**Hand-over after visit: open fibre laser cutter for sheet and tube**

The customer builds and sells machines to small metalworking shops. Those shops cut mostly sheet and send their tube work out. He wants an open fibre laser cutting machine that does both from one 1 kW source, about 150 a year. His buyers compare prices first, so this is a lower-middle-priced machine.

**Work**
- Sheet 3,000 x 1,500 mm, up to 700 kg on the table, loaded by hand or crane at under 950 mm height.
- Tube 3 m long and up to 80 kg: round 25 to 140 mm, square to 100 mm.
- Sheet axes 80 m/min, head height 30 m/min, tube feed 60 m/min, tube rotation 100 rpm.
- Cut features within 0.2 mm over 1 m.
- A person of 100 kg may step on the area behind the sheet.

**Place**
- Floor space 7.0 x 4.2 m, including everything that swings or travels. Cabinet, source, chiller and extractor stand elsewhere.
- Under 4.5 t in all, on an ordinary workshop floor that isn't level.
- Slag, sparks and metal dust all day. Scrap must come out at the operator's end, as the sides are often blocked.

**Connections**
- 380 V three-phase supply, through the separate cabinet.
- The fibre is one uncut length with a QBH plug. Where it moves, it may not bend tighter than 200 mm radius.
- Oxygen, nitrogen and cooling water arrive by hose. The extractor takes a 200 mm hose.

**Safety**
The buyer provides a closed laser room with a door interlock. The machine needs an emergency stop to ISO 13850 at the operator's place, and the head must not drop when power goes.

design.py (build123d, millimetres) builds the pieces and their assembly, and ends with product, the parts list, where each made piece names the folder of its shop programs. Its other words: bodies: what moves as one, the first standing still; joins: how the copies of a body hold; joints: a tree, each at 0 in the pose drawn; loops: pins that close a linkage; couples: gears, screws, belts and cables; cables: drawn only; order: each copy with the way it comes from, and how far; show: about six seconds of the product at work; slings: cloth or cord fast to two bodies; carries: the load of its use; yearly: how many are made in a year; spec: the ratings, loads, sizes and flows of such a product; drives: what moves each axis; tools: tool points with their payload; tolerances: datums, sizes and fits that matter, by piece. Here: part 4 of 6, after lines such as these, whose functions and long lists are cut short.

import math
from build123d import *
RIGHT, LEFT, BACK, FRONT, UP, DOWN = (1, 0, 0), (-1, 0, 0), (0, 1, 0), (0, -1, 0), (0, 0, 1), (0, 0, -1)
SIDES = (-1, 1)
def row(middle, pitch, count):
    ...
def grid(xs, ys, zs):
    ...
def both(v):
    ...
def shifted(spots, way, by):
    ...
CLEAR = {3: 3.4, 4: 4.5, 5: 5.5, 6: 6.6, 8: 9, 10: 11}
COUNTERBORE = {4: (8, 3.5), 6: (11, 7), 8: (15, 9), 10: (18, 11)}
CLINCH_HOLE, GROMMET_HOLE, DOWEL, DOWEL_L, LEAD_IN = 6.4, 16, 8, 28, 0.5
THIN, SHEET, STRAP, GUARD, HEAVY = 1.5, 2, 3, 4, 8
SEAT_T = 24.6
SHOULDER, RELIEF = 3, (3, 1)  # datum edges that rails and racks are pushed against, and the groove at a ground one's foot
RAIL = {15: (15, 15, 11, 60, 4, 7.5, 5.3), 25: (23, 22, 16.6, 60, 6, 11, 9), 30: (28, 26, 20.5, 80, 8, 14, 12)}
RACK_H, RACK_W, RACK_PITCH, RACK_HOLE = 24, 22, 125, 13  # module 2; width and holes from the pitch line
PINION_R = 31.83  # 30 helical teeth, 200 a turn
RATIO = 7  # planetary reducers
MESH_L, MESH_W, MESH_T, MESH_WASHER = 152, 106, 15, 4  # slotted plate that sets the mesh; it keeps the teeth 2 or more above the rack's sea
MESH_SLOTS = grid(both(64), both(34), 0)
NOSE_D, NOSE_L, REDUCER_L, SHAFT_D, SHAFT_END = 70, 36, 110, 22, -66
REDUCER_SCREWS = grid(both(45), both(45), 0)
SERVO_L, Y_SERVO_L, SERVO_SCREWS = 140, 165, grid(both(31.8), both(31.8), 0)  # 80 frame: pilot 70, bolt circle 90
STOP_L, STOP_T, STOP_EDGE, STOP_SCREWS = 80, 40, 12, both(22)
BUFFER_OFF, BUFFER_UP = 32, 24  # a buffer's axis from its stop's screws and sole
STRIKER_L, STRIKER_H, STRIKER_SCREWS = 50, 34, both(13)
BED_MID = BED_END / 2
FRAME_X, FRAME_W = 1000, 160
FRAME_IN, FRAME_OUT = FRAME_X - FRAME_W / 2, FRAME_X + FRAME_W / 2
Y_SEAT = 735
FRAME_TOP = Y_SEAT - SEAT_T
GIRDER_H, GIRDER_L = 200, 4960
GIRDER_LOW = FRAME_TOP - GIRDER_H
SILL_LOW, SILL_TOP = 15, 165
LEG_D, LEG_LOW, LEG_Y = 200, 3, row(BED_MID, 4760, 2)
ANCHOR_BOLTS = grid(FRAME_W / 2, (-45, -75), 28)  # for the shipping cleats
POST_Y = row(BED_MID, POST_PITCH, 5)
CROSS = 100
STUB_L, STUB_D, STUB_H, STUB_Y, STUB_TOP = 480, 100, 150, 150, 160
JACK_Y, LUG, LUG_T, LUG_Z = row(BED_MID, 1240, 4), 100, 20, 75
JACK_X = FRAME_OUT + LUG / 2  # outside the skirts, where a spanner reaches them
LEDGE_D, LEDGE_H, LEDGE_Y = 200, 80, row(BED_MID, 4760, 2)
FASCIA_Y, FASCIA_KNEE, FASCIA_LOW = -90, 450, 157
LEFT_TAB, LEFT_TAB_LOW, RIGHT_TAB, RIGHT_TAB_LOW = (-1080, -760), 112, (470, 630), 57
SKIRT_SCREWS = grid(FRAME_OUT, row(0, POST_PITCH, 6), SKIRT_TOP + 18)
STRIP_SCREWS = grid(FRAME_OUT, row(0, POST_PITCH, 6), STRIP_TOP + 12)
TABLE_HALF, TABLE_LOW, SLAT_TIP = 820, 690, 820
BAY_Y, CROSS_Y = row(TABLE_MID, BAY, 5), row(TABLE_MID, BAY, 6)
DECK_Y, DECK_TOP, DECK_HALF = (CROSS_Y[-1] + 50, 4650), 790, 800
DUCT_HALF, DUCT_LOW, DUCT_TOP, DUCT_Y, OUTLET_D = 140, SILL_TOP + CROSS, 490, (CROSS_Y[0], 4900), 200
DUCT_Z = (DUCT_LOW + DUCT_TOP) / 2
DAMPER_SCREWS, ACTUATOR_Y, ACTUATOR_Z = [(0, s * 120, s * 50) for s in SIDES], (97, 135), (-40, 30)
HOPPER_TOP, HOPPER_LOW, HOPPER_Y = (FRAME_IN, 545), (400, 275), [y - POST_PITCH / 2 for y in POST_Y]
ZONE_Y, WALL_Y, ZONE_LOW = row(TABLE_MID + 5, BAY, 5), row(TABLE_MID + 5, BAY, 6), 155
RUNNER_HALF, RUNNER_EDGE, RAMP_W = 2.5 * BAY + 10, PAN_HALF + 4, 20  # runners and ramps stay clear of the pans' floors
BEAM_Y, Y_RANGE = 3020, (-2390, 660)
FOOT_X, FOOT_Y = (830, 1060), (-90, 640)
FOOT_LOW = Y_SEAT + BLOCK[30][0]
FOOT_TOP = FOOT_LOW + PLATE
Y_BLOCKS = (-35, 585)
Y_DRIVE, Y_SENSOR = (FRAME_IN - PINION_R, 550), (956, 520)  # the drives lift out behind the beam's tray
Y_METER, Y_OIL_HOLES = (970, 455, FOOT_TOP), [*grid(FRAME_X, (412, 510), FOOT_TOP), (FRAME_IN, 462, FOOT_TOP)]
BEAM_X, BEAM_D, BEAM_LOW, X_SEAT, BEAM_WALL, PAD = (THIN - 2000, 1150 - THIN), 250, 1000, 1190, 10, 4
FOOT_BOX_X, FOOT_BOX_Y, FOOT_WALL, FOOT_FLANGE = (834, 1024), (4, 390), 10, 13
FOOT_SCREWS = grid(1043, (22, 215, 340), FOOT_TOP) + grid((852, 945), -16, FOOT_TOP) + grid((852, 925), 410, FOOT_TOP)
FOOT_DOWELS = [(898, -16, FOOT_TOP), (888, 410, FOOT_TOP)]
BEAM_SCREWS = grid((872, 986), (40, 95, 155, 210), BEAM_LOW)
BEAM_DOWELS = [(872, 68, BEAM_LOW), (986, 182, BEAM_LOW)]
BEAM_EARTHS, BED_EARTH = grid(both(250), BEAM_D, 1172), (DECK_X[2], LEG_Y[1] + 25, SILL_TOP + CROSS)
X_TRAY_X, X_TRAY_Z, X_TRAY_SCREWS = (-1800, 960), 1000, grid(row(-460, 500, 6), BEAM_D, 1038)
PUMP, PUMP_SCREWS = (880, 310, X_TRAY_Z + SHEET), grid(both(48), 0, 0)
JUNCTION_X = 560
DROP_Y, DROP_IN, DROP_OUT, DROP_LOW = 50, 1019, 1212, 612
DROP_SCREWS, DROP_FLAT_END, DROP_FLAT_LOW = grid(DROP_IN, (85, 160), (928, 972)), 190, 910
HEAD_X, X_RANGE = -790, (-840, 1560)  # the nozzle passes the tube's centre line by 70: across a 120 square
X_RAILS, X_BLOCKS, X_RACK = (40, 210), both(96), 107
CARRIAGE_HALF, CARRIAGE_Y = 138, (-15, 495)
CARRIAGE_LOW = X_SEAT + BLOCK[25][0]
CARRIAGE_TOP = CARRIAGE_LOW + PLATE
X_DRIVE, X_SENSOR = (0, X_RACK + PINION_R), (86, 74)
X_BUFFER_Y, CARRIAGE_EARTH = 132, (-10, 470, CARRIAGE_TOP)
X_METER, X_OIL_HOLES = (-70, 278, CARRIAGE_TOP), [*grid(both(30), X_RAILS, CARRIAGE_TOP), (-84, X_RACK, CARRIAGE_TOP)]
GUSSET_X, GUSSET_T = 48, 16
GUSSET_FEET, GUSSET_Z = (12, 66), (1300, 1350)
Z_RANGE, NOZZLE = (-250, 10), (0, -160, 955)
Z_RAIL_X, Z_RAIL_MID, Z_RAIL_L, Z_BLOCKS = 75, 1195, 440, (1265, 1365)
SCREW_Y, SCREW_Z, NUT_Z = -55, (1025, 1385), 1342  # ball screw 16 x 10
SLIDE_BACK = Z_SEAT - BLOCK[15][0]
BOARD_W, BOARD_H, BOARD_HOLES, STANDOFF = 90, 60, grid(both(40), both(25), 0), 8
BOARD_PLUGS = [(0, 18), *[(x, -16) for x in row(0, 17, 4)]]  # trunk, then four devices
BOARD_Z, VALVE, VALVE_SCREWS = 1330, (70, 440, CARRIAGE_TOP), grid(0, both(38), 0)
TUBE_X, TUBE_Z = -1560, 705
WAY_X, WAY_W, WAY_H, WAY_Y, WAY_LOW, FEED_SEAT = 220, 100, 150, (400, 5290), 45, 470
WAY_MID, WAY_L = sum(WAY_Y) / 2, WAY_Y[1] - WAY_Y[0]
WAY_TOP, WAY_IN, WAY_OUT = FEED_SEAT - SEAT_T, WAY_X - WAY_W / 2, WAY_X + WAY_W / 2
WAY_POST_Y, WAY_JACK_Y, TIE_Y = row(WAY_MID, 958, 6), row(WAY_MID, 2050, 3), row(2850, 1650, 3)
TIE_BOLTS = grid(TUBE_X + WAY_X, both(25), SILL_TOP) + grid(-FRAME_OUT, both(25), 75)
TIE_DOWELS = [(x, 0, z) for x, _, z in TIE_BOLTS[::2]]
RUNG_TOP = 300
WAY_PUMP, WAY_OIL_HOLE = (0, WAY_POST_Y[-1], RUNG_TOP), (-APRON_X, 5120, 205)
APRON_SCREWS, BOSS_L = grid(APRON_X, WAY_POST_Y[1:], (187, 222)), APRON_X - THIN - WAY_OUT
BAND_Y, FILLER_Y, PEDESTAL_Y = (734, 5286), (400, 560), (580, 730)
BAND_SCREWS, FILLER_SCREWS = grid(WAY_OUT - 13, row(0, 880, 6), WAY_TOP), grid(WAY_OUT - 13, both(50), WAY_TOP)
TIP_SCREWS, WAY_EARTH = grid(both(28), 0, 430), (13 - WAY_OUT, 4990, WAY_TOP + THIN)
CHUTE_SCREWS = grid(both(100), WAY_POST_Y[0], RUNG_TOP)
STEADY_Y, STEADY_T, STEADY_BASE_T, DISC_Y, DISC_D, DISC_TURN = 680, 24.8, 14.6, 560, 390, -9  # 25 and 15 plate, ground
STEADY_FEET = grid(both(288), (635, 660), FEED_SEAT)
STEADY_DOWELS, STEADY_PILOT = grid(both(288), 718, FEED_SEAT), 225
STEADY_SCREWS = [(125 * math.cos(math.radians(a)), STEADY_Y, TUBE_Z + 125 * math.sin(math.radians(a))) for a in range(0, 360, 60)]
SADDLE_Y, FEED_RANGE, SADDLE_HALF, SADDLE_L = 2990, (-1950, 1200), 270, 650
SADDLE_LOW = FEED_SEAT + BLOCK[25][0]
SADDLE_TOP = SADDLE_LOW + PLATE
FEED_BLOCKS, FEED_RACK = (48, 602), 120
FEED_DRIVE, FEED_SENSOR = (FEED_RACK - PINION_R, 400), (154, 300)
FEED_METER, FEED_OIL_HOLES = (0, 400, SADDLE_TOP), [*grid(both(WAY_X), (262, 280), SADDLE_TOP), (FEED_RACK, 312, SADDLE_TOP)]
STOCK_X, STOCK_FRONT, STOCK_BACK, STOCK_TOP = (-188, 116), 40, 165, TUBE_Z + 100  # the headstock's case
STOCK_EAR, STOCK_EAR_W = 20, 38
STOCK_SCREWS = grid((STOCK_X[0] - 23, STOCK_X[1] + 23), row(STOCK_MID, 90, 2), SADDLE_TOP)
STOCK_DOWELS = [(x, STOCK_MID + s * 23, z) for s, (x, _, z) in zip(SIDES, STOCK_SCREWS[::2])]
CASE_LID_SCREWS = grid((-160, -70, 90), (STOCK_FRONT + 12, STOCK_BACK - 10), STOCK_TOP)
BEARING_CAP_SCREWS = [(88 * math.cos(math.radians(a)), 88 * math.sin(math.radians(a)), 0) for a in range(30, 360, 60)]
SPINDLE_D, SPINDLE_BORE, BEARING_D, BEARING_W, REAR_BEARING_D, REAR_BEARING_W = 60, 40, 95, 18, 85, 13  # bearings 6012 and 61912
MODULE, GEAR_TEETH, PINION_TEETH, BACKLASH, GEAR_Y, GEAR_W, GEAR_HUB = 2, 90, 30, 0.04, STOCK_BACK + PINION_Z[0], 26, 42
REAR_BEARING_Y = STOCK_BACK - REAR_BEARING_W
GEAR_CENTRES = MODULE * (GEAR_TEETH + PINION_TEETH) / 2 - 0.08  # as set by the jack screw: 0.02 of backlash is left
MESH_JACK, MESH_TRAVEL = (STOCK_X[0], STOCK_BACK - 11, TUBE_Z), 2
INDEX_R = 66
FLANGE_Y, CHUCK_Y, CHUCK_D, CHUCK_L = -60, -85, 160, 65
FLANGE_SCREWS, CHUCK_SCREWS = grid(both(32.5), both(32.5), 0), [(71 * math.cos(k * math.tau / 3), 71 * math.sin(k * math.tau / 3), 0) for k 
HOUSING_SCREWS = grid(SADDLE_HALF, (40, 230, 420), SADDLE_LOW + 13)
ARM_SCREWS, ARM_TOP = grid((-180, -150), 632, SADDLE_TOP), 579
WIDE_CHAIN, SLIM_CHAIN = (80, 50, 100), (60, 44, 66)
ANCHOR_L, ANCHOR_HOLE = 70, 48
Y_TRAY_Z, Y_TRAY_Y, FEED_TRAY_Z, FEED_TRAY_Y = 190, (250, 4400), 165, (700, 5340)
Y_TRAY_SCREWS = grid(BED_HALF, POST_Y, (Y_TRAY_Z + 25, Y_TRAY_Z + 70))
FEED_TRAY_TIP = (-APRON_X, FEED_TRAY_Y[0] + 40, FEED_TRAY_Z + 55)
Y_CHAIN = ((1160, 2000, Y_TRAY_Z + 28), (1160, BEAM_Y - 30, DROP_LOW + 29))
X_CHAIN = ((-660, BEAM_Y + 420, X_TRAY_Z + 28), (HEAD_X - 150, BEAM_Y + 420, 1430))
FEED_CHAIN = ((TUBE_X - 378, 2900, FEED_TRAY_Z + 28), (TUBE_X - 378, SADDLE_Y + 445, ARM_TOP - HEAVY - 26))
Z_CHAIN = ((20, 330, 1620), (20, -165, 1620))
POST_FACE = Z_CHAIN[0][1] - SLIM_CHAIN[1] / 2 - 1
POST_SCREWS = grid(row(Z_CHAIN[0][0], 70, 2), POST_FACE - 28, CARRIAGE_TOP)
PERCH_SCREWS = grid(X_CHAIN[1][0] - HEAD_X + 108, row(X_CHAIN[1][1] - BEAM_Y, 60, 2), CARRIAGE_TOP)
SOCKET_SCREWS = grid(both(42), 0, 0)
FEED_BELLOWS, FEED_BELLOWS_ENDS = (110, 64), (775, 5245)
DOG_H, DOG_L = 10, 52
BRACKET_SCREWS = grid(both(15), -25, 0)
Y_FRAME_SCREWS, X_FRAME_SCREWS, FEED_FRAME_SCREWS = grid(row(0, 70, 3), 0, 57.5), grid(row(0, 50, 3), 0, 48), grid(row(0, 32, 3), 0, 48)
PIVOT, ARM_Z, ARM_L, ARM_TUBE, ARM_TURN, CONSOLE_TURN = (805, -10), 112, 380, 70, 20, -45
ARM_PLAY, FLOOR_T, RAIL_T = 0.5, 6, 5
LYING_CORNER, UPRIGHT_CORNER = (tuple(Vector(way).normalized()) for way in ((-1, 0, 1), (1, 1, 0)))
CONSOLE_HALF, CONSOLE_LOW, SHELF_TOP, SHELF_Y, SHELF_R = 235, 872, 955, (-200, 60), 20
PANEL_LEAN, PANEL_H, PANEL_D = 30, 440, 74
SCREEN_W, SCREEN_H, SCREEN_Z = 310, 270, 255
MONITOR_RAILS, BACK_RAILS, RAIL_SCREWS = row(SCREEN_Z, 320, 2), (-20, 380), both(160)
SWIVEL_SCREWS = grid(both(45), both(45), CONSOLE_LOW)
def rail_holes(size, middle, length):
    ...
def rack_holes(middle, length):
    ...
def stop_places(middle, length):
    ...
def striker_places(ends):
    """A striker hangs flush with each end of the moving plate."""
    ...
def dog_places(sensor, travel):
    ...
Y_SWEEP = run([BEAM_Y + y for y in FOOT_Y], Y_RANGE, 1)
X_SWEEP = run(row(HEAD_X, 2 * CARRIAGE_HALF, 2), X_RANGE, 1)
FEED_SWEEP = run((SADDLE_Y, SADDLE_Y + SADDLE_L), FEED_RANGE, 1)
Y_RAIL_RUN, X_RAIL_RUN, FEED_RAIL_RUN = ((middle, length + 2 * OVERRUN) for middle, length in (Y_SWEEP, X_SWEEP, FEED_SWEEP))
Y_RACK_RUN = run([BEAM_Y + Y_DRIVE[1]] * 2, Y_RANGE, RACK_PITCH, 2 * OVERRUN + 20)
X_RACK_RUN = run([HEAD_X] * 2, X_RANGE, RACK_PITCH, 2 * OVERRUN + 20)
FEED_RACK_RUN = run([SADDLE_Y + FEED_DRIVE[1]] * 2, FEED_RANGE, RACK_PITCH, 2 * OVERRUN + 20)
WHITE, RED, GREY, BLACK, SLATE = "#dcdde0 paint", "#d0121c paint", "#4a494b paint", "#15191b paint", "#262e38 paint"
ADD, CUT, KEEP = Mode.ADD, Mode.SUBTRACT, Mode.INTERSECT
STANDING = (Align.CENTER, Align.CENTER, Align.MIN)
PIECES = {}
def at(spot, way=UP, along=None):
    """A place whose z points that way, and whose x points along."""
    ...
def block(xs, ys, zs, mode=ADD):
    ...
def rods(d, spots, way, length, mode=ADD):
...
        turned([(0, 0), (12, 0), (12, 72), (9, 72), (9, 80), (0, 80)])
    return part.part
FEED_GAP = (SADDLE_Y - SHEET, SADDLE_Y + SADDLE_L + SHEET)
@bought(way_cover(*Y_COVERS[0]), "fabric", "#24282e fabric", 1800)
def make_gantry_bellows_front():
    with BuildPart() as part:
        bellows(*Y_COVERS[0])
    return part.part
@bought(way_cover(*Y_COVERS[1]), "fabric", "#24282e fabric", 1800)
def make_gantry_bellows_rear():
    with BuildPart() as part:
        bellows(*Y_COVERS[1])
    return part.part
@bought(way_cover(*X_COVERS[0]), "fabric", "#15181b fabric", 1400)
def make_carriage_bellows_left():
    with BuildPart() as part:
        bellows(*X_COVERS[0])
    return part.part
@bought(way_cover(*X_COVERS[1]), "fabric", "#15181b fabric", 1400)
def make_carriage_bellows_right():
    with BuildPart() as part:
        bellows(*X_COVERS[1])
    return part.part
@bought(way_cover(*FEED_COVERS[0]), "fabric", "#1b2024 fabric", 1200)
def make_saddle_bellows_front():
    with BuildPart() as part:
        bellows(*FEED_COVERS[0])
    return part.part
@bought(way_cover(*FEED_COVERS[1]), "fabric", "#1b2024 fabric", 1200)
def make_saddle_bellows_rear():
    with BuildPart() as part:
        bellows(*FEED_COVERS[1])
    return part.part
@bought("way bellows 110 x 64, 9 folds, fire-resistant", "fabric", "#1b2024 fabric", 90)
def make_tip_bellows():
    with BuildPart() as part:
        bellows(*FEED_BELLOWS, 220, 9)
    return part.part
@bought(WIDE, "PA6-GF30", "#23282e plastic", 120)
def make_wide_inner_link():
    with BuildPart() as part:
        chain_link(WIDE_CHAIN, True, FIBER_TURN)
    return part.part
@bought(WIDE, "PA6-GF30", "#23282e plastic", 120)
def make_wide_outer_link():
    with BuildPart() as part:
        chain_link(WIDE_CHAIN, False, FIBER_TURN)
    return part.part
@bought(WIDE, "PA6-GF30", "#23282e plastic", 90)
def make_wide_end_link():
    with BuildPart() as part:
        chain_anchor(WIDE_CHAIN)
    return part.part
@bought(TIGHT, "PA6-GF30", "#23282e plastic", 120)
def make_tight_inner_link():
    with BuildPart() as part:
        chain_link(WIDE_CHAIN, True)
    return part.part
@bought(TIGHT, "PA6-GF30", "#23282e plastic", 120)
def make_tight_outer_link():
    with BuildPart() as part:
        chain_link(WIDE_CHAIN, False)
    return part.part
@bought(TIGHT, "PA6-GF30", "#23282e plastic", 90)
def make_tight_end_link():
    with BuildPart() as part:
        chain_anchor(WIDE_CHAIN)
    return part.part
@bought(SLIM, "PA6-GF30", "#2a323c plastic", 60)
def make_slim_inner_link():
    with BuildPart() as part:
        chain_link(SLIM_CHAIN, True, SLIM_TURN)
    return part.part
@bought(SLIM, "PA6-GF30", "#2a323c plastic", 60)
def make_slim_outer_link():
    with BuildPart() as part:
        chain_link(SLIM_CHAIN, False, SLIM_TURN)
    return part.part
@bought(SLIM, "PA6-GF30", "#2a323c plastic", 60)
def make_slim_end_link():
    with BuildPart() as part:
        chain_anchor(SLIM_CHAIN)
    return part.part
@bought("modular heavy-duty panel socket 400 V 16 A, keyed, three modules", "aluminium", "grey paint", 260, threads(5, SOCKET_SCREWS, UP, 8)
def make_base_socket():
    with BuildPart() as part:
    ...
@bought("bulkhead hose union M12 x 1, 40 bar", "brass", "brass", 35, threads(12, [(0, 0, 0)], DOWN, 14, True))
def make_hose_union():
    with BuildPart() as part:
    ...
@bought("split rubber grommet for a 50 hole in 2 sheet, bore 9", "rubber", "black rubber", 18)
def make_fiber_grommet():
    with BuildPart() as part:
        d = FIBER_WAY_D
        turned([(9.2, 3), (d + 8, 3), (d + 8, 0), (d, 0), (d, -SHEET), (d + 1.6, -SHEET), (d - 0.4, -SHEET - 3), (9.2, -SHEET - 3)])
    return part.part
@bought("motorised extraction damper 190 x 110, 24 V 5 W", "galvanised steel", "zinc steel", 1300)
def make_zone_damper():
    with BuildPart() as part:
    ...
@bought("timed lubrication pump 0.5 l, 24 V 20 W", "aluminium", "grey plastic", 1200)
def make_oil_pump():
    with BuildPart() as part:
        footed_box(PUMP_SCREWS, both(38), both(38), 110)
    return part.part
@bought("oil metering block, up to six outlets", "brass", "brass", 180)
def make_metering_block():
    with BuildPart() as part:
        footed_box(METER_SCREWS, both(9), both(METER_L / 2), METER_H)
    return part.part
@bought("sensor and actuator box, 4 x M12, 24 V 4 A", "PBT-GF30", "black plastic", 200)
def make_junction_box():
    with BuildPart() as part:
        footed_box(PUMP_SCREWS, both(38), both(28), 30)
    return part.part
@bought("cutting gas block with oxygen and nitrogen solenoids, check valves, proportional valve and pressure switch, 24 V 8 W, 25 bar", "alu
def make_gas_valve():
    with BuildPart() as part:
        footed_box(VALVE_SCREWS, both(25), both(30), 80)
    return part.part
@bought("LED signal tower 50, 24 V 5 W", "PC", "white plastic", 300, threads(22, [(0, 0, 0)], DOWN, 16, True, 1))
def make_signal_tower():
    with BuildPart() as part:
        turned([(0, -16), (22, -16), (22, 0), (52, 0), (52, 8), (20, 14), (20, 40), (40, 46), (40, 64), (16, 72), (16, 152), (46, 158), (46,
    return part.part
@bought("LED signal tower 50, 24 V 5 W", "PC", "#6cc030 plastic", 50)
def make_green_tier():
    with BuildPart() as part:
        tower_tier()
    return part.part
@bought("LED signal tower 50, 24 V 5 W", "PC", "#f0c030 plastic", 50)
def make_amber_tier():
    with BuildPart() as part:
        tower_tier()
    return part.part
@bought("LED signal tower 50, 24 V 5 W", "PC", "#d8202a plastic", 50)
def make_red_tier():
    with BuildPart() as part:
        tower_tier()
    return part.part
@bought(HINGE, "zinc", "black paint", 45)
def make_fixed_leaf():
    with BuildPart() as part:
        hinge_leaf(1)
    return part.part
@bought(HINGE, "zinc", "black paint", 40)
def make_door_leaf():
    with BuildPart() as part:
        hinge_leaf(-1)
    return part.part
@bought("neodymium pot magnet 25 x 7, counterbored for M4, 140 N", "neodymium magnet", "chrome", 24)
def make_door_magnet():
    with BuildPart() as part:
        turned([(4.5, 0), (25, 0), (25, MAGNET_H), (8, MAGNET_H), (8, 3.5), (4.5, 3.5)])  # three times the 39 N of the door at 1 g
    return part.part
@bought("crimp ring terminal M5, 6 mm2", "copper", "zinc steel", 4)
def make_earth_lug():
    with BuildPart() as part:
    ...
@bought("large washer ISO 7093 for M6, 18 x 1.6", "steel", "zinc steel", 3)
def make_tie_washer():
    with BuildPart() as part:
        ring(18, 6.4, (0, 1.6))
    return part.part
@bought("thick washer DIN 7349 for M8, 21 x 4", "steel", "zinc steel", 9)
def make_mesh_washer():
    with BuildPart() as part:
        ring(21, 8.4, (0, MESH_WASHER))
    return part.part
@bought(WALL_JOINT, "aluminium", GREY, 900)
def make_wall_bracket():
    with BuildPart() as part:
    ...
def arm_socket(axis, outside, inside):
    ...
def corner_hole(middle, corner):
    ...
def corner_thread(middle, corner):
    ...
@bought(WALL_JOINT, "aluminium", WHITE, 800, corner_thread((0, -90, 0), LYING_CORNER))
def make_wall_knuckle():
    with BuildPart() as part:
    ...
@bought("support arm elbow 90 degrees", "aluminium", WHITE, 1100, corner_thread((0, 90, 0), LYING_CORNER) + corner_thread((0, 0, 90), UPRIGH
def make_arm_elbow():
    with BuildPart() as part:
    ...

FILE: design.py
@bought(SWIVEL, "aluminium", WHITE, 700, corner_thread((0, 0, -110), UPRIGHT_CORNER))
def make_swivel_socket():
    with BuildPart() as part:
        arm_socket("z", (-130, -40), (-130, -90))
        turned([(0, -40), (76, -40), (76, -30), (50, -30), (50, -24), (58, -24), (58, -18), (0, -18)])
        holes(36, [(0, 0, 0)], DOWN, 100)
        corner_hole((0, 0, -110), UPRIGHT_CORNER)
    return part.part


@bought(SWIVEL, "aluminium", WHITE, 400)
def make_swivel_flange():
    with BuildPart() as part:
        turned([(36, 0), (82, 0), (82, -29.95), (50.1, -29.95), (50.1, -24.05), (58.1, -24.05), (58.1, -17.95), (36, -17.95)])
        prism(rectangle(both(54), both(54), 8), "z", (-5, 0))
        holes(36, [(0, 0, 0)], DOWN, 5)
        holes(CLEAR[5], shifted(SWIVEL_SCREWS, DOWN, CONSOLE_LOW), DOWN, 5)
    return part.part


@bought("open-frame monitor 17 inch with USB hub and link receiver, 24 V 25 W", "glass", "#c9d2d4 plastic", 2800)
def make_monitor():
    with BuildPart() as part:
        block(both(168), (0, RAIL_T), both(146))
        block(both(175), (RAIL_T, RAIL_T + 2), both(169))
        block(both(150), (RAIL_T + 2, 40), both(110))
        holes(CLEAR[4], grid(RAIL_SCREWS, RAIL_T, [z - SCREEN_Z for z in MONITOR_RAILS]), BACK, 2)
    return part.part


def panel_device(front):
    turned([(0, -38), (19, -38), (19, -16), (22, -16), (22, 0), (29, 0), *front])


BUSH = threads(22, [(0, 0, 0)], DOWN, 16, True, 1)


@bought("emergency stop button 22, mushroom 40, twist release, 2 NC, 24 V 3 A", "PA6", "red plastic", 60, BUSH)
def make_stop_button():
    with BuildPart() as part:
        panel_device([(29, 12), (24, 12), (24, 18), (40, 18), (40, 30, 6), (0, 32)])
    return part.part


@bought("key selector switch 22, 1 NO, 24 V 3 A", "zinc", "chrome", 70, BUSH)
def make_key_switch():
    with BuildPart() as part:
        panel_device([(29, 10), (24, 13), (0, 13)])
        block(both(1), both(10), (13, 34))
    return part.part


@bought("lit push button 22, 1 NO, 24 V 3 A", "PA6", "#7cc47a plastic", 40, BUSH)
def make_push_button():
    with BuildPart() as part:
        panel_device([(29, 8), (23, 9), (22, 12), (0, 12)])
    return part.part


@bought("panel nut M22 x 1", "brass", "chrome", 8, threads(22, [(0, 0, 0)], UP, 4, pitch=1))
def make_panel_nut():
    with BuildPart() as part:
        hex_nut(22, 26, 4)
    return part.part


@bought("rubber grommet for a 16 hole in 1.5 sheet, bore 11", "rubber", "black rubber", 2)
def make_grommet():
    with BuildPart() as part:
        turned([(11, 2), (21, 2), (21, 0), (16, 0), (16, -THIN), (17.6, -THIN), (15.6, -THIN - 2), (11, -THIN - 2)])
    return part.part


@bought("compact USB keyboard, 5 V", "ABS", "#14202a plastic", 450)
def make_keyboard():
    with BuildPart() as part:
        prism(rectangle(both(145), both(62), 6), "z", (0, 12))
        with Locations(*grid(row(0, 19, 14), row(0, 21, 5), 12)):
            Box(16, 17, 4, align=STANDING)
    return part.part


@bought("wireless mouse", "ABS", "#1478a8 plastic", 80)
def make_mouse():
    with BuildPart() as part:
        prism(rectangle(both(31), both(52), 28), "z", (0, 32))
        fillet(part.edges().group_by(Axis.Z)[-1], 22)
    return part.part


@bought("radio jog pendant with holding magnet", "ABS", "#f0a848 plastic", 220)
def make_pendant():
    with BuildPart() as part:
        prism(rectangle(both(37), both(84), 12), "z", (0, 24))
        fillet(part.edges().group_by(Axis.Z)[-1], 4)
        holes(32, [(0, 0, 0)], UP, 5)
    return part.part


@bought("radio jog pendant with holding magnet", "neodymium magnet", "chrome", 30)
def make_pendant_magnet():
    with BuildPart() as part:
        rods(32, [(0, 0, 0)], UP, 5)
    return part.part


@bought("radio jog pendant with holding magnet", "ABS", "#30343a plastic", 20)
def make_pendant_keys():
    with BuildPart() as part:
        prism(rectangle(both(28), (-70, 56), 4), "z", (24, 25))
        with Locations(*grid(row(0, 13, 4), row(-7, 20, 6), 25)):
            Box(10, 12, 1.5, align=STANDING)
    return part.part


# ---------------------------------------------------------------- standard parts

def hex_nut(thread, flats, height):
    prism(hexagon(flats), "z", (0, height))
    holes(thread, [(0, 0, 0)], UP, height)


@bought("ISO4032 M20")
def make_jack_nut():
    with BuildPart() as part:
        hex_nut(20, 30, 18)
    return part.part


@bought("ISO4032 M8")
def make_wheel_nut():
    with BuildPart() as part:
        hex_nut(8, 13, 6.8)
    return part.part


@bought("ISO4035 M12x1")
def make_switch_nut():
    with BuildPart() as part:
        hex_nut(12, 18, 6)
    return part.part


@bought("CLINCH M5")
def make_clinch_nut():
    with BuildPart() as part:
        turned([(5, -0.9), (CLINCH_HOLE, -0.9), (CLINCH_HOLE, 0), (8.7, 0), (8.7, 2), (5, 2)])
    return part.part


@bought("ISO2338 8x28")
def make_dowel():
    with BuildPart() as part:
        turned([(0, 0), (6.4, 0), (DOWEL, 0.8), (DOWEL, DOWEL_L - 0.8), (6.4, DOWEL_L), (0, DOWEL_L)])
    return part.part

@bought("hexagon standoff M3 x 8, male and female", "brass", "brass", 2, threads(3, [(0, 0, 0)], DOWN, 5, True) + threads(3, [(0, 0, STANDOFF)], DOWN, 6))
def make_standoff():
    with BuildPart() as part:
        prism(hexagon(5.5), "z", (0, STANDOFF))
        rods(3, [(0, 0, 0)], DOWN, 5)
        holes(3, [(0, 0, STANDOFF)], DOWN, 6)
    return part.part


STANDARD = {"Screw": "ISO4762", "Button screw": "ISO7380", "Bolt": "ISO4017", "Set screw": "ISO4026"}


def make_screw(kind, d, length):
    cap, key = {3: (5.5, 2.5), 4: (7, 3), 5: (8.5, 4), 6: (10, 5), 8: (13, 6), 10: (16, 8)}[d]
    shank = [(0, -length), (d - 1, -length), (d, 0.5 - length), (d, 0)]
    with BuildPart() as part:
        if kind == "Screw":
            turned([*shank, (cap, 0), (cap, d), (0, d)])
            prism(hexagon(key), "z", (0.45 * d, d), CUT)
        elif kind == "Button screw":
            turned([*shank, (1.9 * d, 0), (1.9 * d, 0.1 * d), (1.5 * d, 0.36 * d), (0.8 * d, 0.55 * d), (0, 0.55 * d)])
            prism(hexagon(0.6 * d), "z", (0.15 * d, d), CUT)
        else:
            turned([*shank, (0, 0)])
            if kind == "Bolt":
                prism(hexagon(1.6 * d), "z", (0, 0.64 * d))
            else:
                prism(hexagon(d / 2), "z", (-0.4 * length, 0), CUT)
    return part.part


# ---------------------------------------------------------------- where each copy sits, in the order of assembly

PLACES, BODIES, JOINS, JOINTS, COUPLES, LOOPS, SLINGS, ORDER = {}, {"bed": []}, [], [], [], [], [], []
BED, GANTRY, CARRIAGE, WAYS, SADDLE = Location(), Pos(0, BEAM_Y, 0), Pos(HEAD_X, BEAM_Y, 0), Pos(TUBE_X, 0, 0), Pos(TUBE_X, SADDLE_Y, 0)
ARM = Pos(*PIVOT, ARM_Z) * Rot(0, 0, ARM_TURN)
CONSOLE = Pos((ARM * Pos(0, -ARM_L, -ARM_Z)).position) * Rot(0, 0, CONSOLE_TURN)
PANEL = CONSOLE * Pos(0, SHELF_Y[1], SHELF_TOP) * Rot(-PANEL_LEAN, 0, 0)
HERE, HALF_TURN, QUARTER_TURN = Location(), Rot(0, 0, 180), Rot(0, 0, 90)
bench = {"body": "bed", "datum": BED, "steps": [ORDER]}


def on(body, datum):
    bench.update(body=body, datum=datum)


def point(spot, datum=None):
    return [round(v, 4) for v in ((datum or bench["datum"]) * Pos(*spot)).position]


def heading(way, datum=None):
    return [round(v, 7) for v in (Location((0, 0, 0), (datum or bench["datum"]).orientation) * Pos(*way)).position]


def against(way):
    return tuple(-v for v in way)


def copy(piece, place=HERE, body=None):
    PLACES.setdefault(piece, []).append(bench["datum"] * (place if isinstance(place, Location) else Pos(*place)))
    name = f"{piece}-{len(PLACES[piece])}"
    BODIES.setdefault(body or bench["body"], []).append(name)
    return name


def step(names, way=UP, travel=60):
    bench["steps"][-1].append({"put": names, "from": heading(way), "travel": travel})
    return names


def route(names, *moves):
    bench["steps"][-1].append({"put": names, "path": [heading(move) for move in moves]})
    return names


def by_way_of(*moves):
    """Carries the last step's way out on by further moves."""
    entry = bench["steps"][-1].pop()
    bench["steps"][-1].append({"put": entry["put"], "path": [[v * entry["travel"] for v in entry["from"]], *map(heading, moves)]})


def put(piece, places, way=UP, travel=60, body=None):
    return step([copy(piece, place, body) for place in places], way, travel)


def one(piece, place=HERE, way=UP, travel=60, body=None):
    return put(piece, [place], way, travel, body)[0]


def aside(name):
    bench["steps"][-1].append({"group": name, "steps": (steps := [])})
    bench["steps"].append(steps)


def bring(way=UP, travel=100):
    bench["steps"].pop()
    step(["@" + bench["steps"][-1][-1]["group"]], way, travel)


def join(how, these, those):
    these, those = ([v] if isinstance(v, str) else v for v in (these, those))
    JOINS.extend([a, b, how] for a in these for b in those)


def pair(how, these, those):
    JOINS.extend([a, b, how] for a, b in zip(these, those))

def screws(d, length, spots, way, grip=0, kind="Screw", body=None):
    """Screws whose heads look that way and bear at grip from the spots."""
    piece = f"{kind} M{d}x{length}"
    PIECES[piece] = {"bought": f"{STANDARD[kind]} M{d}x{length}", **({"finish": "zinc steel"} if kind != "Screw" else {})}
    return put(piece, [at(spot, way) for spot in shifted(spots, way, grip)], way, length + 16, body)


def cover_screws(spots, way, grip, length=10):
    return screws(5, length, spots, way, grip, "Button screw")


def clinched(piece, place, nuts):
    """Begins a group: a sheet with its nuts pressed in. nuts: (spots, the way their bodies look)."""
    aside(f"{piece.lower()} with nuts")
    name = one(piece, place)
    for spots, way in nuts:
        join("press", name, put("Clinch nut", [at(spot, way) for spot in spots], way, 8))
    return name


def hinge(name, parent, spot, axis, **more):
    JOINTS.append({"name": name, "type": "hinge", "on": parent, "moves": name, "at": point(spot), "axis": heading(axis), **more})


def slide(name, parent, body, spot, axis, travel):
    JOINTS.append({"name": name, "type": "slide", "on": parent, "moves": body, "at": point(spot), "axis": axis, "range": travel})


def mirrored(spots):
    return [(s * x, y, z) for s in SIDES for x, y, z in spots]


def turned_over(side, z):
    """On the left, a flat piece of the right side lies the other way up about this height."""
    return HERE if side > 0 else Pos(0, 0, 2 * z) * Rot(0, 180, 0)


def facing(side):
    return HERE if side > 0 else HALF_TURN


def jacks(spots, outward):
    put("Jack foot", spots, DOWN, 150)
    for side in SIDES:
        route([copy("Jack nut", spot) for spot in shifted(spots, UP, LUG_Z + LUG_T) if spot[0] * side > 0], (0, 0, 52), (outward * side * 90, 0, 0), (0, 0, -200))


def dowels(spots, way):
    """Pins half in each of two pieces that meet at the spots, reamed once these are aligned."""
    return put("Dowel", [at(spot, way) for spot in shifted(spots, way, -DOWEL_L / 2)], way, 45)


def gear_motor(name, flange, pinion, plugs=0, servo="Servo", length=SERVO_L):
    """Reducer and servo at a flange. Gives the copies and the places of the two plugs."""
    body, datum = bench["body"], bench["datum"]
    on(body, datum * flange)
    aside(f"{name} gear motor")
    unit = {"output": copy("Reducer output", Rot(0, 0, 180 / PINION_TEETH), f"{name} pinion"), "input": copy("Reducer input", body=f"{name} rotor")}
    step([copy("Reducer housing"), *unit.values()])
    unit["pinion"] = fit_pinion(name, pinion)
    bring(UP, 100)
    screws(6, 20, REDUCER_SCREWS, UP, 10)
    face = Pos(0, 0, REDUCER_L)
    unit["motor"] = step([copy(f"{servo} stator", face * Rot(0, 0, plugs)), copy(f"{servo} rotor", face, f"{name} rotor")], UP, 50)
    screws(6, 20, SERVO_SCREWS, UP, REDUCER_L + 8)
    hinge(f"{name} pinion", body, (0, 0, 0), UP)
    hinge(f"{name} rotor", body, (0, 0, REDUCER_L), UP)
    unit["couple"] = {"follows": f"{name} rotor", "drive": f"{name} pinion", "ratio": RATIO, "between": [unit["input"], unit["output"]], "unit": True}
    unit["plugs"] = [bench["datum"] * face * Rot(0, 0, plugs) * at((58, 0, length - z), RIGHT) for z in (45, 15)]
    on(body, datum)
    return unit


def fit_pinion(name, piece):
    pinion = one(piece, Rot(0, 0, 180 / PINION_TEETH), DOWN, 35, f"{name} pinion")
    one("Shaft washer", (0, 0, SHAFT_END - 1 - STRAP), DOWN, 20, f"{name} pinion")
    screws(8, 20, [(0, 0, SHAFT_END - 1)], DOWN, STRAP, body=f"{name} pinion")
    return pinion


def rack_drive(name, axis, place, rack, sense, *motor):
    one("Mesh plate", place)
    slots = [tuple((place * Pos(x, y, MESH_T)).position) for x, y, _ in MESH_SLOTS]
    put("Mesh washer", slots, UP, 20)
    screws(8, 40, slots, UP, MESH_WASHER)
    unit = gear_motor(name, place * Pos(0, 0, MESH_T), "Rack pinion", *motor)
    COUPLES.extend([{"follows": f"{name} pinion", "drive": axis, "ratio": sense * math.degrees(1 / PINION_R), "between": [unit["pinion"], rack], "unit": True}, unit["couple"]])
    return unit


def proximity_switch(face, way, nut):
    """Gives the place of its lead."""
    one("Proximity switch", at(face, way), way, 90)
    one("Switch nut", at(shifted([face], way, nut)[0], way), way, 50)
    return bench["datum"] * at(shifted([face], way, 80)[0], way)


def limit_switch(spot, seat_z, top):
    """Looks down on the dogs from 2 above them."""
    face = seat_z + SHOULDER + DOG_H + 2
    return proximity_switch((*spot, face), UP, top - face)


def end_stops(spots, way, toward_buffer, axis, buffer="Buffer"):
    """Both stops of an axis, on a face that looks that way."""
    put("End stop", [at(spot, way, toward_buffer) for spot in spots], UP, 80)
    screws(10, 45, [screw for v in STOP_SCREWS for screw in shifted(spots, axis, v)], way, STOP_T - COUNTERBORE[10][1])
    for middle, inward in zip(shifted(shifted(spots, way, BUFFER_UP), toward_buffer, BUFFER_OFF), (axis, against(axis))):
        one(buffer, at(shifted([middle], inward, STOP_L / 2)[0], inward), inward, 20)


def strikers(spots, axis):
    put("Striker", [at(spot, DOWN, Vector(axis).cross(Vector(UP))) for spot in spots], DOWN)
    screws(8, 45, [screw for v in STRIKER_SCREWS for screw in shifted(spots, axis, v)], DOWN, STRIKER_H - COUNTERBORE[8][1])


def metering_blocks(spots):
    put("Metering block", spots)
    cover_screws([screw for spot in spots for screw in meter_screws(spot)], UP, 4, 12)


def switch_dogs(places):
    put("Switch dog", places)
    screws(4, 16, [tuple((p * Pos(0, y, DOG_H - 4.5)).position) for p in places for y in both(18)], UP)


def panel_bosses(posts, spots, way):
    pair("weld", [post for post in posts for _ in range(2)], put("Panel boss", [at(spot, way, BACK) for spot in shifted(spots, way, -THIN)], way))


def earth_stud(spot, way, along):
    """A lug under a screw of its own, on masked metal. Gives the end of its lead."""
    place = at(spot, way, along)
    one("Earth lug", place, way, 12)
    cover_screws([spot], way, 1)
    datum = bench["datum"] * place
    return [(bench["body"], Vector(point((16, 0, 3.5), datum)), Vector(heading(LEFT, datum)))]


def socket(spot):
    """On the rear face of a 2 mm panel."""
    one("Base socket", at(spot, BACK, RIGHT), BACK, 30)
    cover_screws([(spot[0] + x, *spot[1:]) for x, _, _ in SOCKET_SCREWS], FRONT, SHEET)


def signal_board(place):
    body, datum = bench["body"], bench["datum"]
    on(body, datum * place)
    put("Standoff", BOARD_HOLES, UP, 12)
    one("Signal board", (0, 0, STANDOFF), UP, 80)
    screws(3, 6, BOARD_HOLES, UP, STANDOFF + 1.6)
    on(body, datum)
    return [datum * place * Pos(x, y, STANDOFF + 10) for x, y in BOARD_PLUGS]


def hang_bellows(piece, place, fixed, frame, bodies):
    name = one(piece, place, UP, 80, bodies[1])
    join("glue", name, [fixed, frame])
    SLINGS.append([name, *bodies])


sills = put("Sill", grid(both(FRAME_X), BED_MID, (SILL_LOW + SILL_TOP) / 2))
uprights, girders = [], []
for s, sill in zip(SIDES, sills):
    legs = put("Leg", [Pos(s * FRAME_X, y, (GIRDER_LOW + LEG_LOW) / 2) * facing(s) for y in LEG_Y], UP, 200)
    posts = put("Post", grid(s * (FRAME_IN + 70), POST_Y, (GIRDER_LOW + SILL_TOP) / 2))
    join("weld", sill, legs + posts + put("Jack lug", grid(s * JACK_X, JACK_Y, LUG_Z), (s, 0, 0)))
    uprights.append([legs[0], *posts, legs[1]])
panel_bosses(posts, Y_TRAY_SCREWS, RIGHT)
join("weld", one("Console stub", (FRAME_IN - STUB_L / 2, STUB_Y, STUB_TOP - STUB_H / 2), LEFT),
     [legs[0], one("Fascia bearer", (sum(RIGHT_TAB) / 2, (STUB_Y - STUB_D / 2 + FASCIA_Y + SHEET) / 2, (FASCIA_LOW + RIGHT_TAB_LOW) / 2), FRONT)])
low_tubes = put("Cross tube", grid(0, [LEG_Y[0], *POST_Y, LEG_Y[1]], SILL_TOP + CROSS / 2), UP, 400)
for s, posts in zip(SIDES, uprights):
    pair("weld", low_tubes, posts)
    join("weld", one("Pan runner", Pos(0, ZONE_Y[2], 0) * facing(s), DOWN, 30),
         [*low_tubes[1:5], one("Pan ramp", (s * (RUNNER_EDGE + RAMP_W / 2), ZONE_Y[2] - RUNNER_HALF, 0), DOWN, 30)])
    girders.append(one("Girder", Pos(s * FRAME_X, BED_MID, GIRDER_LOW + GIRDER_H / 2) * facing(s)))
    rail_seat = one("Right rail seat" if s > 0 else "Left rail seat", (s * FRAME_IN, 0, Y_SEAT - SEAT_T / 2))
    join("weld", girders[-1], [*posts, rail_seat])
    join("weld", rail_seat, one("Y datum strip", Pos(0, 0, Y_SEAT + SHOULDER / 2) * turned_over(s, 0)))
join("weld", duct_floor := one("Duct floor"), low_tubes[1:])
damper_screws = [(DUCT_HALF, y + v, DUCT_Z + w) for y in BAY_Y for _, v, w in DAMPER_SCREWS]
ducts = []
for k, y in enumerate(BAY_Y):
    aside(f"duct length {k + 1}")
    ducts.append(one("Fume duct", (0, y, 0)))
    join("press", ducts[-1], put("Clinch nut", [at(spot, LEFT) for spot in shifted(damper_screws[2 * k:2 * k + 2], LEFT, SHEET)], LEFT, 8))
    bring()
ducts.append(one("Duct tail"))
duct_ends = [one("Duct front", (0, DUCT_Y[0], 0), FRONT), one("Duct back", (0, DUCT_Y[1], 0), BACK)]
join("weld", duct_floor, ducts)
pair("weld", [duct_ends[0], *ducts], [*ducts, duct_ends[1]])
join("weld", duct_ends[1], one("Fume outlet", at((0, DUCT_Y[1] + SHEET, DUCT_Z), BACK), BACK))
for s, girder in zip(SIDES, girders):
    join("weld", girder, put("Hopper side", [Pos(0, y, 0) * facing(s) for y in HOPPER_Y], UP, 500))
join("weld", girders, put("Ledge tube", grid(0, LEDGE_Y, FRAME_TOP + LEDGE_H / 2)))
walls = put("Zone wall", grid(0, WALL_Y, 0), UP, 600)
pair("weld", walls, put("Zone filler", shifted(grid(0, WALL_Y, 0), BACK, SHEET / 2), DOWN, 270))
top_tubes = put("Cross tube", grid(0, [*CROSS_Y, DECK_Y[1]], TABLE_LOW - CROSS / 2), UP, 200)
pair("weld", walls, top_tubes)
join("weld", girders, top_tubes)
for s in SIDES:
    pair("weld", top_tubes, put("Table cleat", [Pos(s * TABLE_HALF, y, TABLE_LOW) * facing(s) for y in CROSS_Y]))
jacks(grid(both(JACK_X), JACK_Y, 0), 1)
put("Zone damper", grid(DUCT_HALF, BAY_Y, DUCT_Z), UP, 500)
cover_screws(damper_screws, RIGHT, 2)
bed_earth = earth_stud(BED_EARTH, UP, RIGHT)

# Skirts and ties
one("Left skirt", Pos(0, BED_MID, 0) * HALF_TURN, LEFT)
one("Right skirt", (0, BED_MID, 0), RIGHT)
for s in SIDES:
    cover_screws([(s * x, BED_MID + y, z) for x, y, z in SKIRT_SCREWS], (s, 0, 0), THIN)
    screws(10, 20, [(s * (FRAME_X + x), leg + s * y, z) for leg in LEG_Y for x, y, z in ANCHOR_BOLTS], (s, 0, 0), 0, "Bolt")
    one("Side strip", Pos(0, BED_MID, 0) * facing(s), (s, 0, 0))
    cover_screws([(s * x, BED_MID + y, z) for x, y, z in STRIP_SCREWS], (s, 0, 0), THIN)
ties = put("Bed tie", grid(0, TIE_Y, 0), LEFT, 200)
way_bolts, bed_bolts = ([(x, tie + y, z) for tie in TIE_Y for x, y, z in spots] for spots in (TIE_BOLTS[:2], TIE_BOLTS[2:]))
put("Tie washer", [at(spot, LEFT) for spot in shifted(bed_bolts, LEFT, HEAVY)], LEFT, 20)
screws(6, 16, bed_bolts, LEFT, HEAVY + 1.6, "Bolt")
pair("press", ties, dowels([(TIE_DOWELS[1][0], y, TIE_DOWELS[1][2]) for y in TIE_Y], LEFT))

# Tube bed: welded aside, then pushed onto the ties
on("bed", WAYS)
aside("tube frame")
way_sills = put("Way sill", grid(both(WAY_X), WAY_MID, (WAY_LOW + SILL_TOP) / 2))
way_posts = []
for s, sill in zip(SIDES, way_sills):
    way_posts.append(put("Way post", [Pos(s * WAY_X, y, (WAY_TOP - WAY_H + SILL_TOP) / 2) * facing(s) for y in WAY_POST_Y]))
    join("weld", sill, way_posts[-1] + put("Jack lug", grid(s * (WAY_IN - LUG / 2), WAY_JACK_Y, LUG_Z), UP, 120))
    panel_bosses(way_posts[-1][1:], [(s * x, y, z) for x, y, z in APRON_SCREWS], (s, 0, 0))
rungs = put("Way rung", grid(0, WAY_POST_Y, RUNG_TOP - WAY_H / 2), UP, 200)
for s, sill, posts, piece in zip(SIDES, way_sills, way_posts, ("Outer way seat", "Inner way seat")):
    pair("weld", rungs, posts)
    girder = one("Way girder", (s * WAY_X, WAY_MID, WAY_TOP - WAY_H / 2))
    join("weld", girder, [*posts, one(piece), one("Pedestal foot", (s * STEADY_FEET[-1][0], 0, 0), (s, 0, 0))])
    join("weld", [girder, sill], [one("Way cap", (s * WAY_X, WAY_Y[0] - 4, 0), FRONT), one("Way cap", (s * WAY_X, WAY_Y[1], 0), BACK)])
join("weld", "Inner way seat-1", one("Feed datum strip", (0, 0, FEED_SEAT + SHOULDER / 2)))
jacks(grid(both(WAY_IN - LUG / 2), WAY_JACK_Y, 0), -1)
for piece, span, spots in (("Way band", BAND_Y, BAND_SCREWS), ("Way filler", FILLER_Y, FILLER_SCREWS)):
    put(piece, [Pos(0, sum(span) / 2, 0) * facing(s) for s in SIDES], UP, 130)
    cover_screws(mirrored(shifted(spots, BACK, sum(span) / 2)), UP, THIN)
way_earth = earth_stud(WAY_EARTH, UP, LEFT)
for s, piece in zip(SIDES, ("Outer apron", "Inner apron")):
    spots, out = [(s * x, y, z) for x, y, z in APRON_SCREWS], (s, 0, 0)
    if s > 0:
        one(piece, HERE, out)
    else:
        panel = clinched(piece, HERE, [(shifted([FEED_TRAY_TIP], RIGHT, THIN), RIGHT)])
        join("snap", one("Grommet", at(WAY_OIL_HOLE, out), out, 10), panel)
        bring(out)
        clinched("Feed chain tray", HERE, [(grid(row(FEED_CHAIN[0][0] - TUBE_X, WIDE_CHAIN[2] - 32, 2), FEED_CHAIN[0][1] + ANCHOR_HOLE, FEED_TRAY_Z), DOWN)])
        bring(out)
        cover_screws([FEED_TRAY_TIP], out, SHEET)
    screws(6, 12, spots, out, SHEET * (s < 0), "Button screw")
bring(LEFT, 200)
way_bolts = shifted(way_bolts, LEFT, TUBE_X)
under_girder = (-WAY_X, 0, 0), (0, 0, 400)
put("Tie washer", shifted(way_bolts, UP, HEAVY), UP, 20)
by_way_of(*under_girder)
screws(6, 16, way_bolts, UP, HEAVY + 1.6, "Bolt")
by_way_of(*under_girder)
pair("press", ties, dowels(grid(WAY_X, TIE_Y, SILL_TOP), UP))
by_way_of(*under_girder)
one("Oil pump", WAY_PUMP, UP, 200)
cover_screws(shifted(PUMP_SCREWS, WAY_PUMP, 1), UP, 4)
one("Chute", HERE, FRONT, 320)
cover_screws(CHUTE_SCREWS, UP, THIN)
socket((FEED_CHAIN[0][0] - TUBE_X, FEED_TRAY_Y[1], FEED_TRAY_Z + 36))
for x in both(WAY_X):
    step([copy("Feed rail", Pos(x, FEED_RAIL_RUN[0], FEED_SEAT) * QUARTER_TURN)])
    screws(6, 25, grid(x, rail_holes(25, *FEED_RAIL_RUN), FEED_SEAT), UP, RAIL[25][1] - RAIL[25][6])
    for y in FEED_BLOCKS:
        one("Feed block", Pos(x, SADDLE_Y + y, FEED_SEAT) * QUARTER_TURN, BACK, 1950 - y, "saddle")
feed_rack = one("Feed rack", Pos(FEED_RACK, FEED_RACK_RUN[0], FEED_SEAT) * QUARTER_TURN)
screws(6, 30, grid(FEED_RACK + RACK_HOLE, rack_holes(*FEED_RACK_RUN), FEED_SEAT), UP, RACK_H - 7)
switch_dogs([Pos(FEED_SENSOR[0], y, FEED_SEAT + SHOULDER) for y in dog_places(SADDLE_Y + FEED_SENSOR[1], FEED_RANGE)])
end_stops(grid(FEED_RACK, stop_places(*FEED_SWEEP), FEED_SEAT - STOP_EDGE), LEFT, UP, BACK)

# Saddle and spindle
on("saddle", SADDLE)
slide("tube feed", "bed", "saddle", (0, SADDLE_L / 2, SADDLE_LOW), BACK, FEED_RANGE)
aside("saddle with strikers")
saddle = one("Saddle")
strikers(grid(FEED_RACK - BUFFER_UP, striker_places((0, SADDLE_L)), SADDLE_LOW), BACK)
bring()
screws(6, 25, block_screws(25, grid(both(WAY_X), FEED_BLOCKS, SADDLE_TOP)), UP, -COUNTERBORE[6][1])
spindle_at = lambda y: at((0, y, TUBE_Z), BACK, RIGHT)
hinge("chuck", "saddle", (0, STOCK_FRONT, TUBE_Z), BACK)
one("Headstock")
screws(10, 45, STOCK_SCREWS, UP, STOCK_EAR)
join("press", saddle, dowels(STOCK_DOWELS, UP))
spindle_gear = one("Spindle gear", spindle_at(GEAR_Y), UP, 200, "chuck")  # hung in the case until the spindle passes through it
screws(6, 12, [(0, GEAR_Y + GEAR_W, TUBE_Z + INDEX_R)], BACK, body="chuck")
on("chuck", SADDLE * spindle_at(0))
aside("spindle and chuck")
one("Spindle")
join("press", one("Chuck plate", (0, 0, CHUCK_Y), DOWN), one("Spindle plug", at((0, 0, CHUCK_Y + 10), DOWN), DOWN, 20))
screws(8, 30, FLANGE_SCREWS, UP, FLANGE_Y + 18)
one("Lathe chuck", at((0, 0, CHUCK_Y), DOWN, RIGHT), DOWN)
screws(8, 40, CHUCK_SCREWS, UP, FLANGE_Y)
one("Bearing cap", (0, 0, STOCK_FRONT - GUARD), UP, 240, "saddle")
step([copy("Spindle outer ring", (0, 0, STOCK_FRONT), "saddle"), copy("Spindle inner ring", (0, 0, STOCK_FRONT))], UP, 240)
one("Long spacer", (0, 0, STOCK_FRONT + BEARING_W), UP, 220)
one("Gear key", at((SPINDLE_D / 2 - 5, 0, GEAR_Y + GEAR_HUB / 2), RIGHT, UP), RIGHT, 20)
bring(DOWN, 280)
one("Short spacer", (0, 0, GEAR_Y + GEAR_HUB), UP, 70)
step([copy("Rear outer ring", (0, 0, REAR_BEARING_Y), "saddle"), copy("Rear inner ring", (0, 0, REAR_BEARING_Y))], UP, 50)
one("Spindle lock nut", (0, 0, STOCK_BACK), UP, 30)
on("saddle", SADDLE)
screws(5, 12, [(x, STOCK_FRONT, TUBE_Z + z) for x, z, _ in BEARING_CAP_SCREWS], FRONT, GUARD)
chuck_drive = gear_motor("chuck", at((-GEAR_CENTRES, STOCK_BACK, TUBE_Z), BACK, RIGHT), "Spindle pinion", 90)
COUPLES.extend([{"follows": "chuck pinion", "drive": "chuck", "ratio": -GEAR_TEETH / PINION_TEETH, "between": [chuck_drive["pinion"], spindle_gear]}, chuck_drive["couple"]])
one("Gear case lid")
cover_screws(CASE_LID_SCREWS, UP, STRAP)
screws(8, 20, [(-GEAR_CENTRES - NOSE_D / 2 + 0.02, *MESH_JACK[1:])], LEFT, 20, "Set screw")
index_switch = proximity_switch((0, GEAR_Y + GEAR_W + 8, TUBE_Z + INDEX_R), BACK, STOCK_BACK - GEAR_Y - GEAR_W - 8)
feed_switch = limit_switch(FEED_SENSOR, FEED_SEAT, SADDLE_TOP)
metering_blocks([FEED_METER])
feed_drive = rack_drive("feed", "tube feed", Pos(*FEED_DRIVE, SADDLE_TOP) * QUARTER_TURN, feed_rack, -1)
on("bed", WAYS)
for x in both(WAY_X):
    for s, piece, end, edge in zip(SIDES, ("Saddle bellows front", "Saddle bellows rear"), FEED_BELLOWS_ENDS, FEED_GAP):
        frame = one("Feed bellows frame", (x, edge - SHEET * (s > 0), FEED_SEAT), UP, 70, "saddle")
        screws(4, 10, [(x + u, edge, FEED_SEAT + z) for u, _, z in FEED_FRAME_SCREWS], (0, s, 0), 0, "Button screw", "saddle")
        bracket = one("Feed bellows bracket", Pos(x, end, FEED_SEAT) * facing(-s))
        cover_screws([(x + u, end - s * v, FEED_SEAT) for u, v, _ in BRACKET_SCREWS], UP, STRAP)
        hang_bellows(piece, (x, min(end, edge), FEED_SEAT), bracket, frame, ("saddle", "bed"))
on("saddle", SADDLE)
route([copy("Chain arm")], (0, 0, 20), (-300, 0, 0))
screws(6, 20, ARM_SCREWS, UP, HEAVY)
aside("chuck housing")
join("weld", one("Chuck housing"), [one("Housing front", HERE, FRONT), one("Housing back", (0, SADDLE_L - SHEET, 0), BACK)])
bring(UP, 330)
for s in SIDES:
    cover_screws([(s * x, y, z) for x, y, z in HOUSING_SCREWS], (s, 0, 0), SHEET, 12)

# Steady and the ends of the tube bed
on("bed", WAYS)
aside("pedestal")
join("weld", one("Pedestal base"), one("Pedestal"))
bring()
screws(10, 30, STEADY_FEET, UP, STEADY_BASE_T)
join("press", "Pedestal base-1", dowels(STEADY_DOWELS, UP))
on("steady", WAYS * at((0, STEADY_Y, TUBE_Z), FRONT, RIGHT))
spokes = [Rot(0, 0, 90 * k - DISC_TURN) for k in range(4)]
step([copy("Steady bearing", body="bed"), copy("Steady disc", spokes[0]),
      *[copy("Steady roller", spoke * Pos(ROLLER_R, 0, z)) for spoke, z in zip(spokes, ROLLER_Z * 2)],
      *[copy("Steady gib", spokes[0] * place) for place in GIBS], *[copy("Steady adjuster", spokes[0] * place) for place in ADJUSTERS]])
screws(5, 20, [point(spot, spokes[0]) for spot in DISC_SCREWS], UP, 10)
hinge("steady", "bed", (0, 0, 20), DOWN, holds_by="load")
on("bed", WAYS)
screws(8, 40, STEADY_SCREWS, BACK, STEADY_T)
put("Way tip", grid(both(WAY_X), WAY_Y[0] - 4, 0), FRONT)
tip_screws = [(s * WAY_X + x, 0, z) for s in SIDES for x, _, z in TIP_SCREWS]
screws(4, 10, shifted(tip_screws, BACK, WAY_Y[0] - 4), FRONT, GUARD, "Button screw")
for s, spot in zip(SIDES, grid(both(WAY_X), WAY_Y[0] - 4, FEED_SEAT)):
    frame = one("Feed bellows frame", spot, UP, 70)
    screws(4, 6, shifted(FEED_FRAME_SCREWS, spot, 1), BACK, SHEET, "Button screw")
    join("glue", frame, one("Tip bellows", shifted([spot], BACK, SHEET)[0], (s, 0, 0), 150))
one("Tail panel", HERE, BACK)
screws(4, 10, shifted(tip_screws, BACK, WAY_Y[1] + 4), BACK, STRAP, "Button screw")

# Y guides
on("bed", BED)
y_racks = []
for s in SIDES:
    one("Y rail", Pos(s * FRAME_X, Y_RAIL_RUN[0], Y_SEAT) * QUARTER_TURN)
    screws(8, 30, grid(s * FRAME_X, rail_holes(30, *Y_RAIL_RUN), Y_SEAT), UP, RAIL[30][1] - RAIL[30][6])
    for y in Y_BLOCKS:
        one("Y block", Pos(s * FRAME_X, BEAM_Y + y, Y_SEAT) * QUARTER_TURN, BACK, 1450 - y, "gantry")
    y_racks.append(one("Y rack", Pos(s * FRAME_IN, Y_RACK_RUN[0], Y_SEAT) * Rot(0, 0, s * 90)))
    screws(6, 30, grid(s * (FRAME_IN + RACK_HOLE), rack_holes(*Y_RACK_RUN), Y_SEAT), UP, RACK_H - 7)
    switch_dogs([Pos(s * Y_SENSOR[0], y, Y_SEAT + SHOULDER) for y in dog_places(BEAM_Y + Y_SENSOR[1], Y_RANGE)])
    end_stops(grid(s * FRAME_IN, stop_places(*Y_SWEEP), Y_SEAT - STOP_EDGE), (-s, 0, 0), UP, BACK, "Y buffer")

# Gantry: the cast feet are bolted and pinned under the beam, lowered onto their plates, and pinned there once the beam is square
on("gantry", GANTRY)
slide("Y", "bed", "gantry", (0, BEAM_D / 2, FOOT_LOW), BACK, Y_RANGE)
for s, side in zip(SIDES, ("Left", "Right")):
    aside(f"{side.lower()} foot plate with strikers")
    one(f"{side} foot plate")
    strikers(grid(s * (FRAME_IN - BUFFER_UP), striker_places(FOOT_Y), FOOT_LOW), BACK)
    bring()
screws(8, 25, block_screws(30, grid(both(FRAME_X), Y_BLOCKS, FOOT_TOP)), UP, -COUNTERBORE[8][1])
aside("beam on its feet")
beam = one("Beam")
feet = step([copy("Left foot"), copy("Right foot")], DOWN)
for s, foot in zip(SIDES, feet):
    join("press", foot, dowels([(s * x, y, z) for x, y, z in BEAM_DOWELS], DOWN))
    by_way_of((0, 0, -170))
screws(8, 25, mirrored(BEAM_SCREWS), DOWN, FOOT_FLANGE)
by_way_of((0, 0, -170))
put("X rail", grid(X_RAIL_RUN[0], X_RAILS, X_SEAT))
screws(6, 25, grid(rail_holes(25, *X_RAIL_RUN), X_RAILS, X_SEAT), UP, RAIL[25][1] - RAIL[25][6])
x_rack = one("X rack", (X_RACK_RUN[0], X_RACK, X_SEAT))
screws(6, 30, grid(rack_holes(*X_RACK_RUN), X_RACK - RACK_HOLE, X_SEAT), UP, RACK_H - 7)
bring(UP, 200)
screws(8, 30, mirrored(FOOT_SCREWS[3:]), UP, FOOT_FLANGE)
for s, foot in zip(SIDES, feet):
    screws(8, 30, [(s * x, y, z) for x, y, z in FOOT_SCREWS[:3]], UP, FOOT_FLANGE)
    by_way_of((0, -450, 0))
    join("press", foot, dowels([(s * x, y, z) for x, y, z in FOOT_DOWELS], UP))
y_switch, square_switch = (limit_switch((s * Y_SENSOR[0], Y_SENSOR[1]), Y_SEAT, FOOT_TOP) for s in (1, -1))
metering_blocks(mirrored([Y_METER]))
y_drives = [rack_drive(name, "Y", Pos(s * Y_DRIVE[0], Y_DRIVE[1], FOOT_TOP) * QUARTER_TURN, rack, -s, s * 90, "Y servo", Y_SERVO_L) for s, name, rack in zip(SIDES, ("left Y", "right Y"), y_racks)]
for x in X_BLOCKS[::-1]:
    put("X block", grid(HEAD_X + x, X_RAILS, X_SEAT), LEFT, 1300 + x, "carriage")
switch_dogs([Pos(x, X_SENSOR[1], X_SEAT + SHOULDER) * QUARTER_TURN for x in dog_places(HEAD_X + X_SENSOR[0], X_RANGE)])
end_stops(grid(stop_places(*X_SWEEP), X_BUFFER_Y + BUFFER_OFF, X_SEAT - PAD), UP, FRONT, RIGHT)
box_screws = [(x + u, PUMP[1], X_TRAY_Z) for x in (PUMP[0], JUNCTION_X) for u, _, _ in PUMP_SCREWS]
clinched("X chain tray", HERE, [(grid(X_CHAIN[0][0] + ANCHOR_HOLE, row(X_CHAIN[0][1] - BEAM_Y, WIDE_CHAIN[2] - 32, 2), X_TRAY_Z) + box_screws, DOWN)])
bring(UP, 260)
cover_screws(X_TRAY_SCREWS, BACK, SHEET)
beam_earths = [earth_stud(spot, BACK, (s, 0, 0)) for s, spot in zip(SIDES, BEAM_EARTHS)]
step([copy("Oil pump", PUMP), copy("Junction box", (JUNCTION_X, *PUMP[1:]))])
cover_screws(box_screws, UP, SHEET + 4)
clinched("Cable drop", HERE, [(grid(row(Y_CHAIN[1][0], WIDE_CHAIN[2] - 32, 2), Y_CHAIN[1][1] - BEAM_Y + ANCHOR_HOLE, DROP_LOW), DOWN)])
bring(RIGHT)
screws(6, 12, DROP_SCREWS, RIGHT, STRAP)
by_way_of((60, 0, 0), (0, 300, 0))

# Carriage
on("carriage", CARRIAGE)
slide("X", "gantry", "carriage", (0, BEAM_D / 2, CARRIAGE_LOW), RIGHT, X_RANGE)
aside("carriage")
one("Carriage plate")
put("Gusset", grid(both(GUSSET_X), 0, 0))
screws(6, 35, grid(both(GUSSET_X), GUSSET_FEET, CARRIAGE_LOW), DOWN)
strikers(grid(striker_places(both(CARRIAGE_HALF)), X_BUFFER_Y, CARRIAGE_LOW), RIGHT)
bring()
screws(6, 25, block_screws(25, grid(X_BLOCKS, X_RAILS, CARRIAGE_TOP)), UP, -COUNTERBORE[6][1])
x_switch = limit_switch(X_SENSOR, X_SEAT, CARRIAGE_TOP)
metering_blocks([X_METER])
carriage_earth = earth_stud(CARRIAGE_EARTH, UP, FRONT)
clinched("Chain post", HERE, [(grid(row(Z_CHAIN[0][0], SLIM_CHAIN[2] - 32, 2), POST_FACE - STRAP, Z_CHAIN[0][2] - ANCHOR_HOLE), FRONT)])
carriage_plugs = signal_board(at((Z_CHAIN[0][0], POST_FACE - STRAP, BOARD_Z), FRONT, RIGHT))
bring()
cover_screws(POST_SCREWS, UP, STRAP, 12)
x_drive = rack_drive("X", "X", Pos(*X_DRIVE, CARRIAGE_TOP), x_rack, -1)
clinched("Chain perch", HERE, [(grid(X_CHAIN[1][0] - HEAD_X + ANCHOR_HOLE, row(X_CHAIN[1][1] - BEAM_Y, WIDE_CHAIN[2] - 32, 2), X_CHAIN[1][2] - WIDE_CHAIN[1] / 2 - 1 - STRAP), DOWN)])
bring()
cover_screws(PERCH_SCREWS, UP, STRAP, 12)
one("Gas valve", VALVE)
cover_screws([(VALVE[0], VALVE[1] + y, CARRIAGE_TOP) for _, y, _ in VALVE_SCREWS], UP, 4, 12)

# Z unit
slide("Z", "carriage", "head", (0, SLIDE_BACK, sum(Z_BLOCKS) / 2), UP, Z_RANGE)
hinge("Z screw", "carriage", (0, SCREW_Y, SCREW_Z[1]), UP)
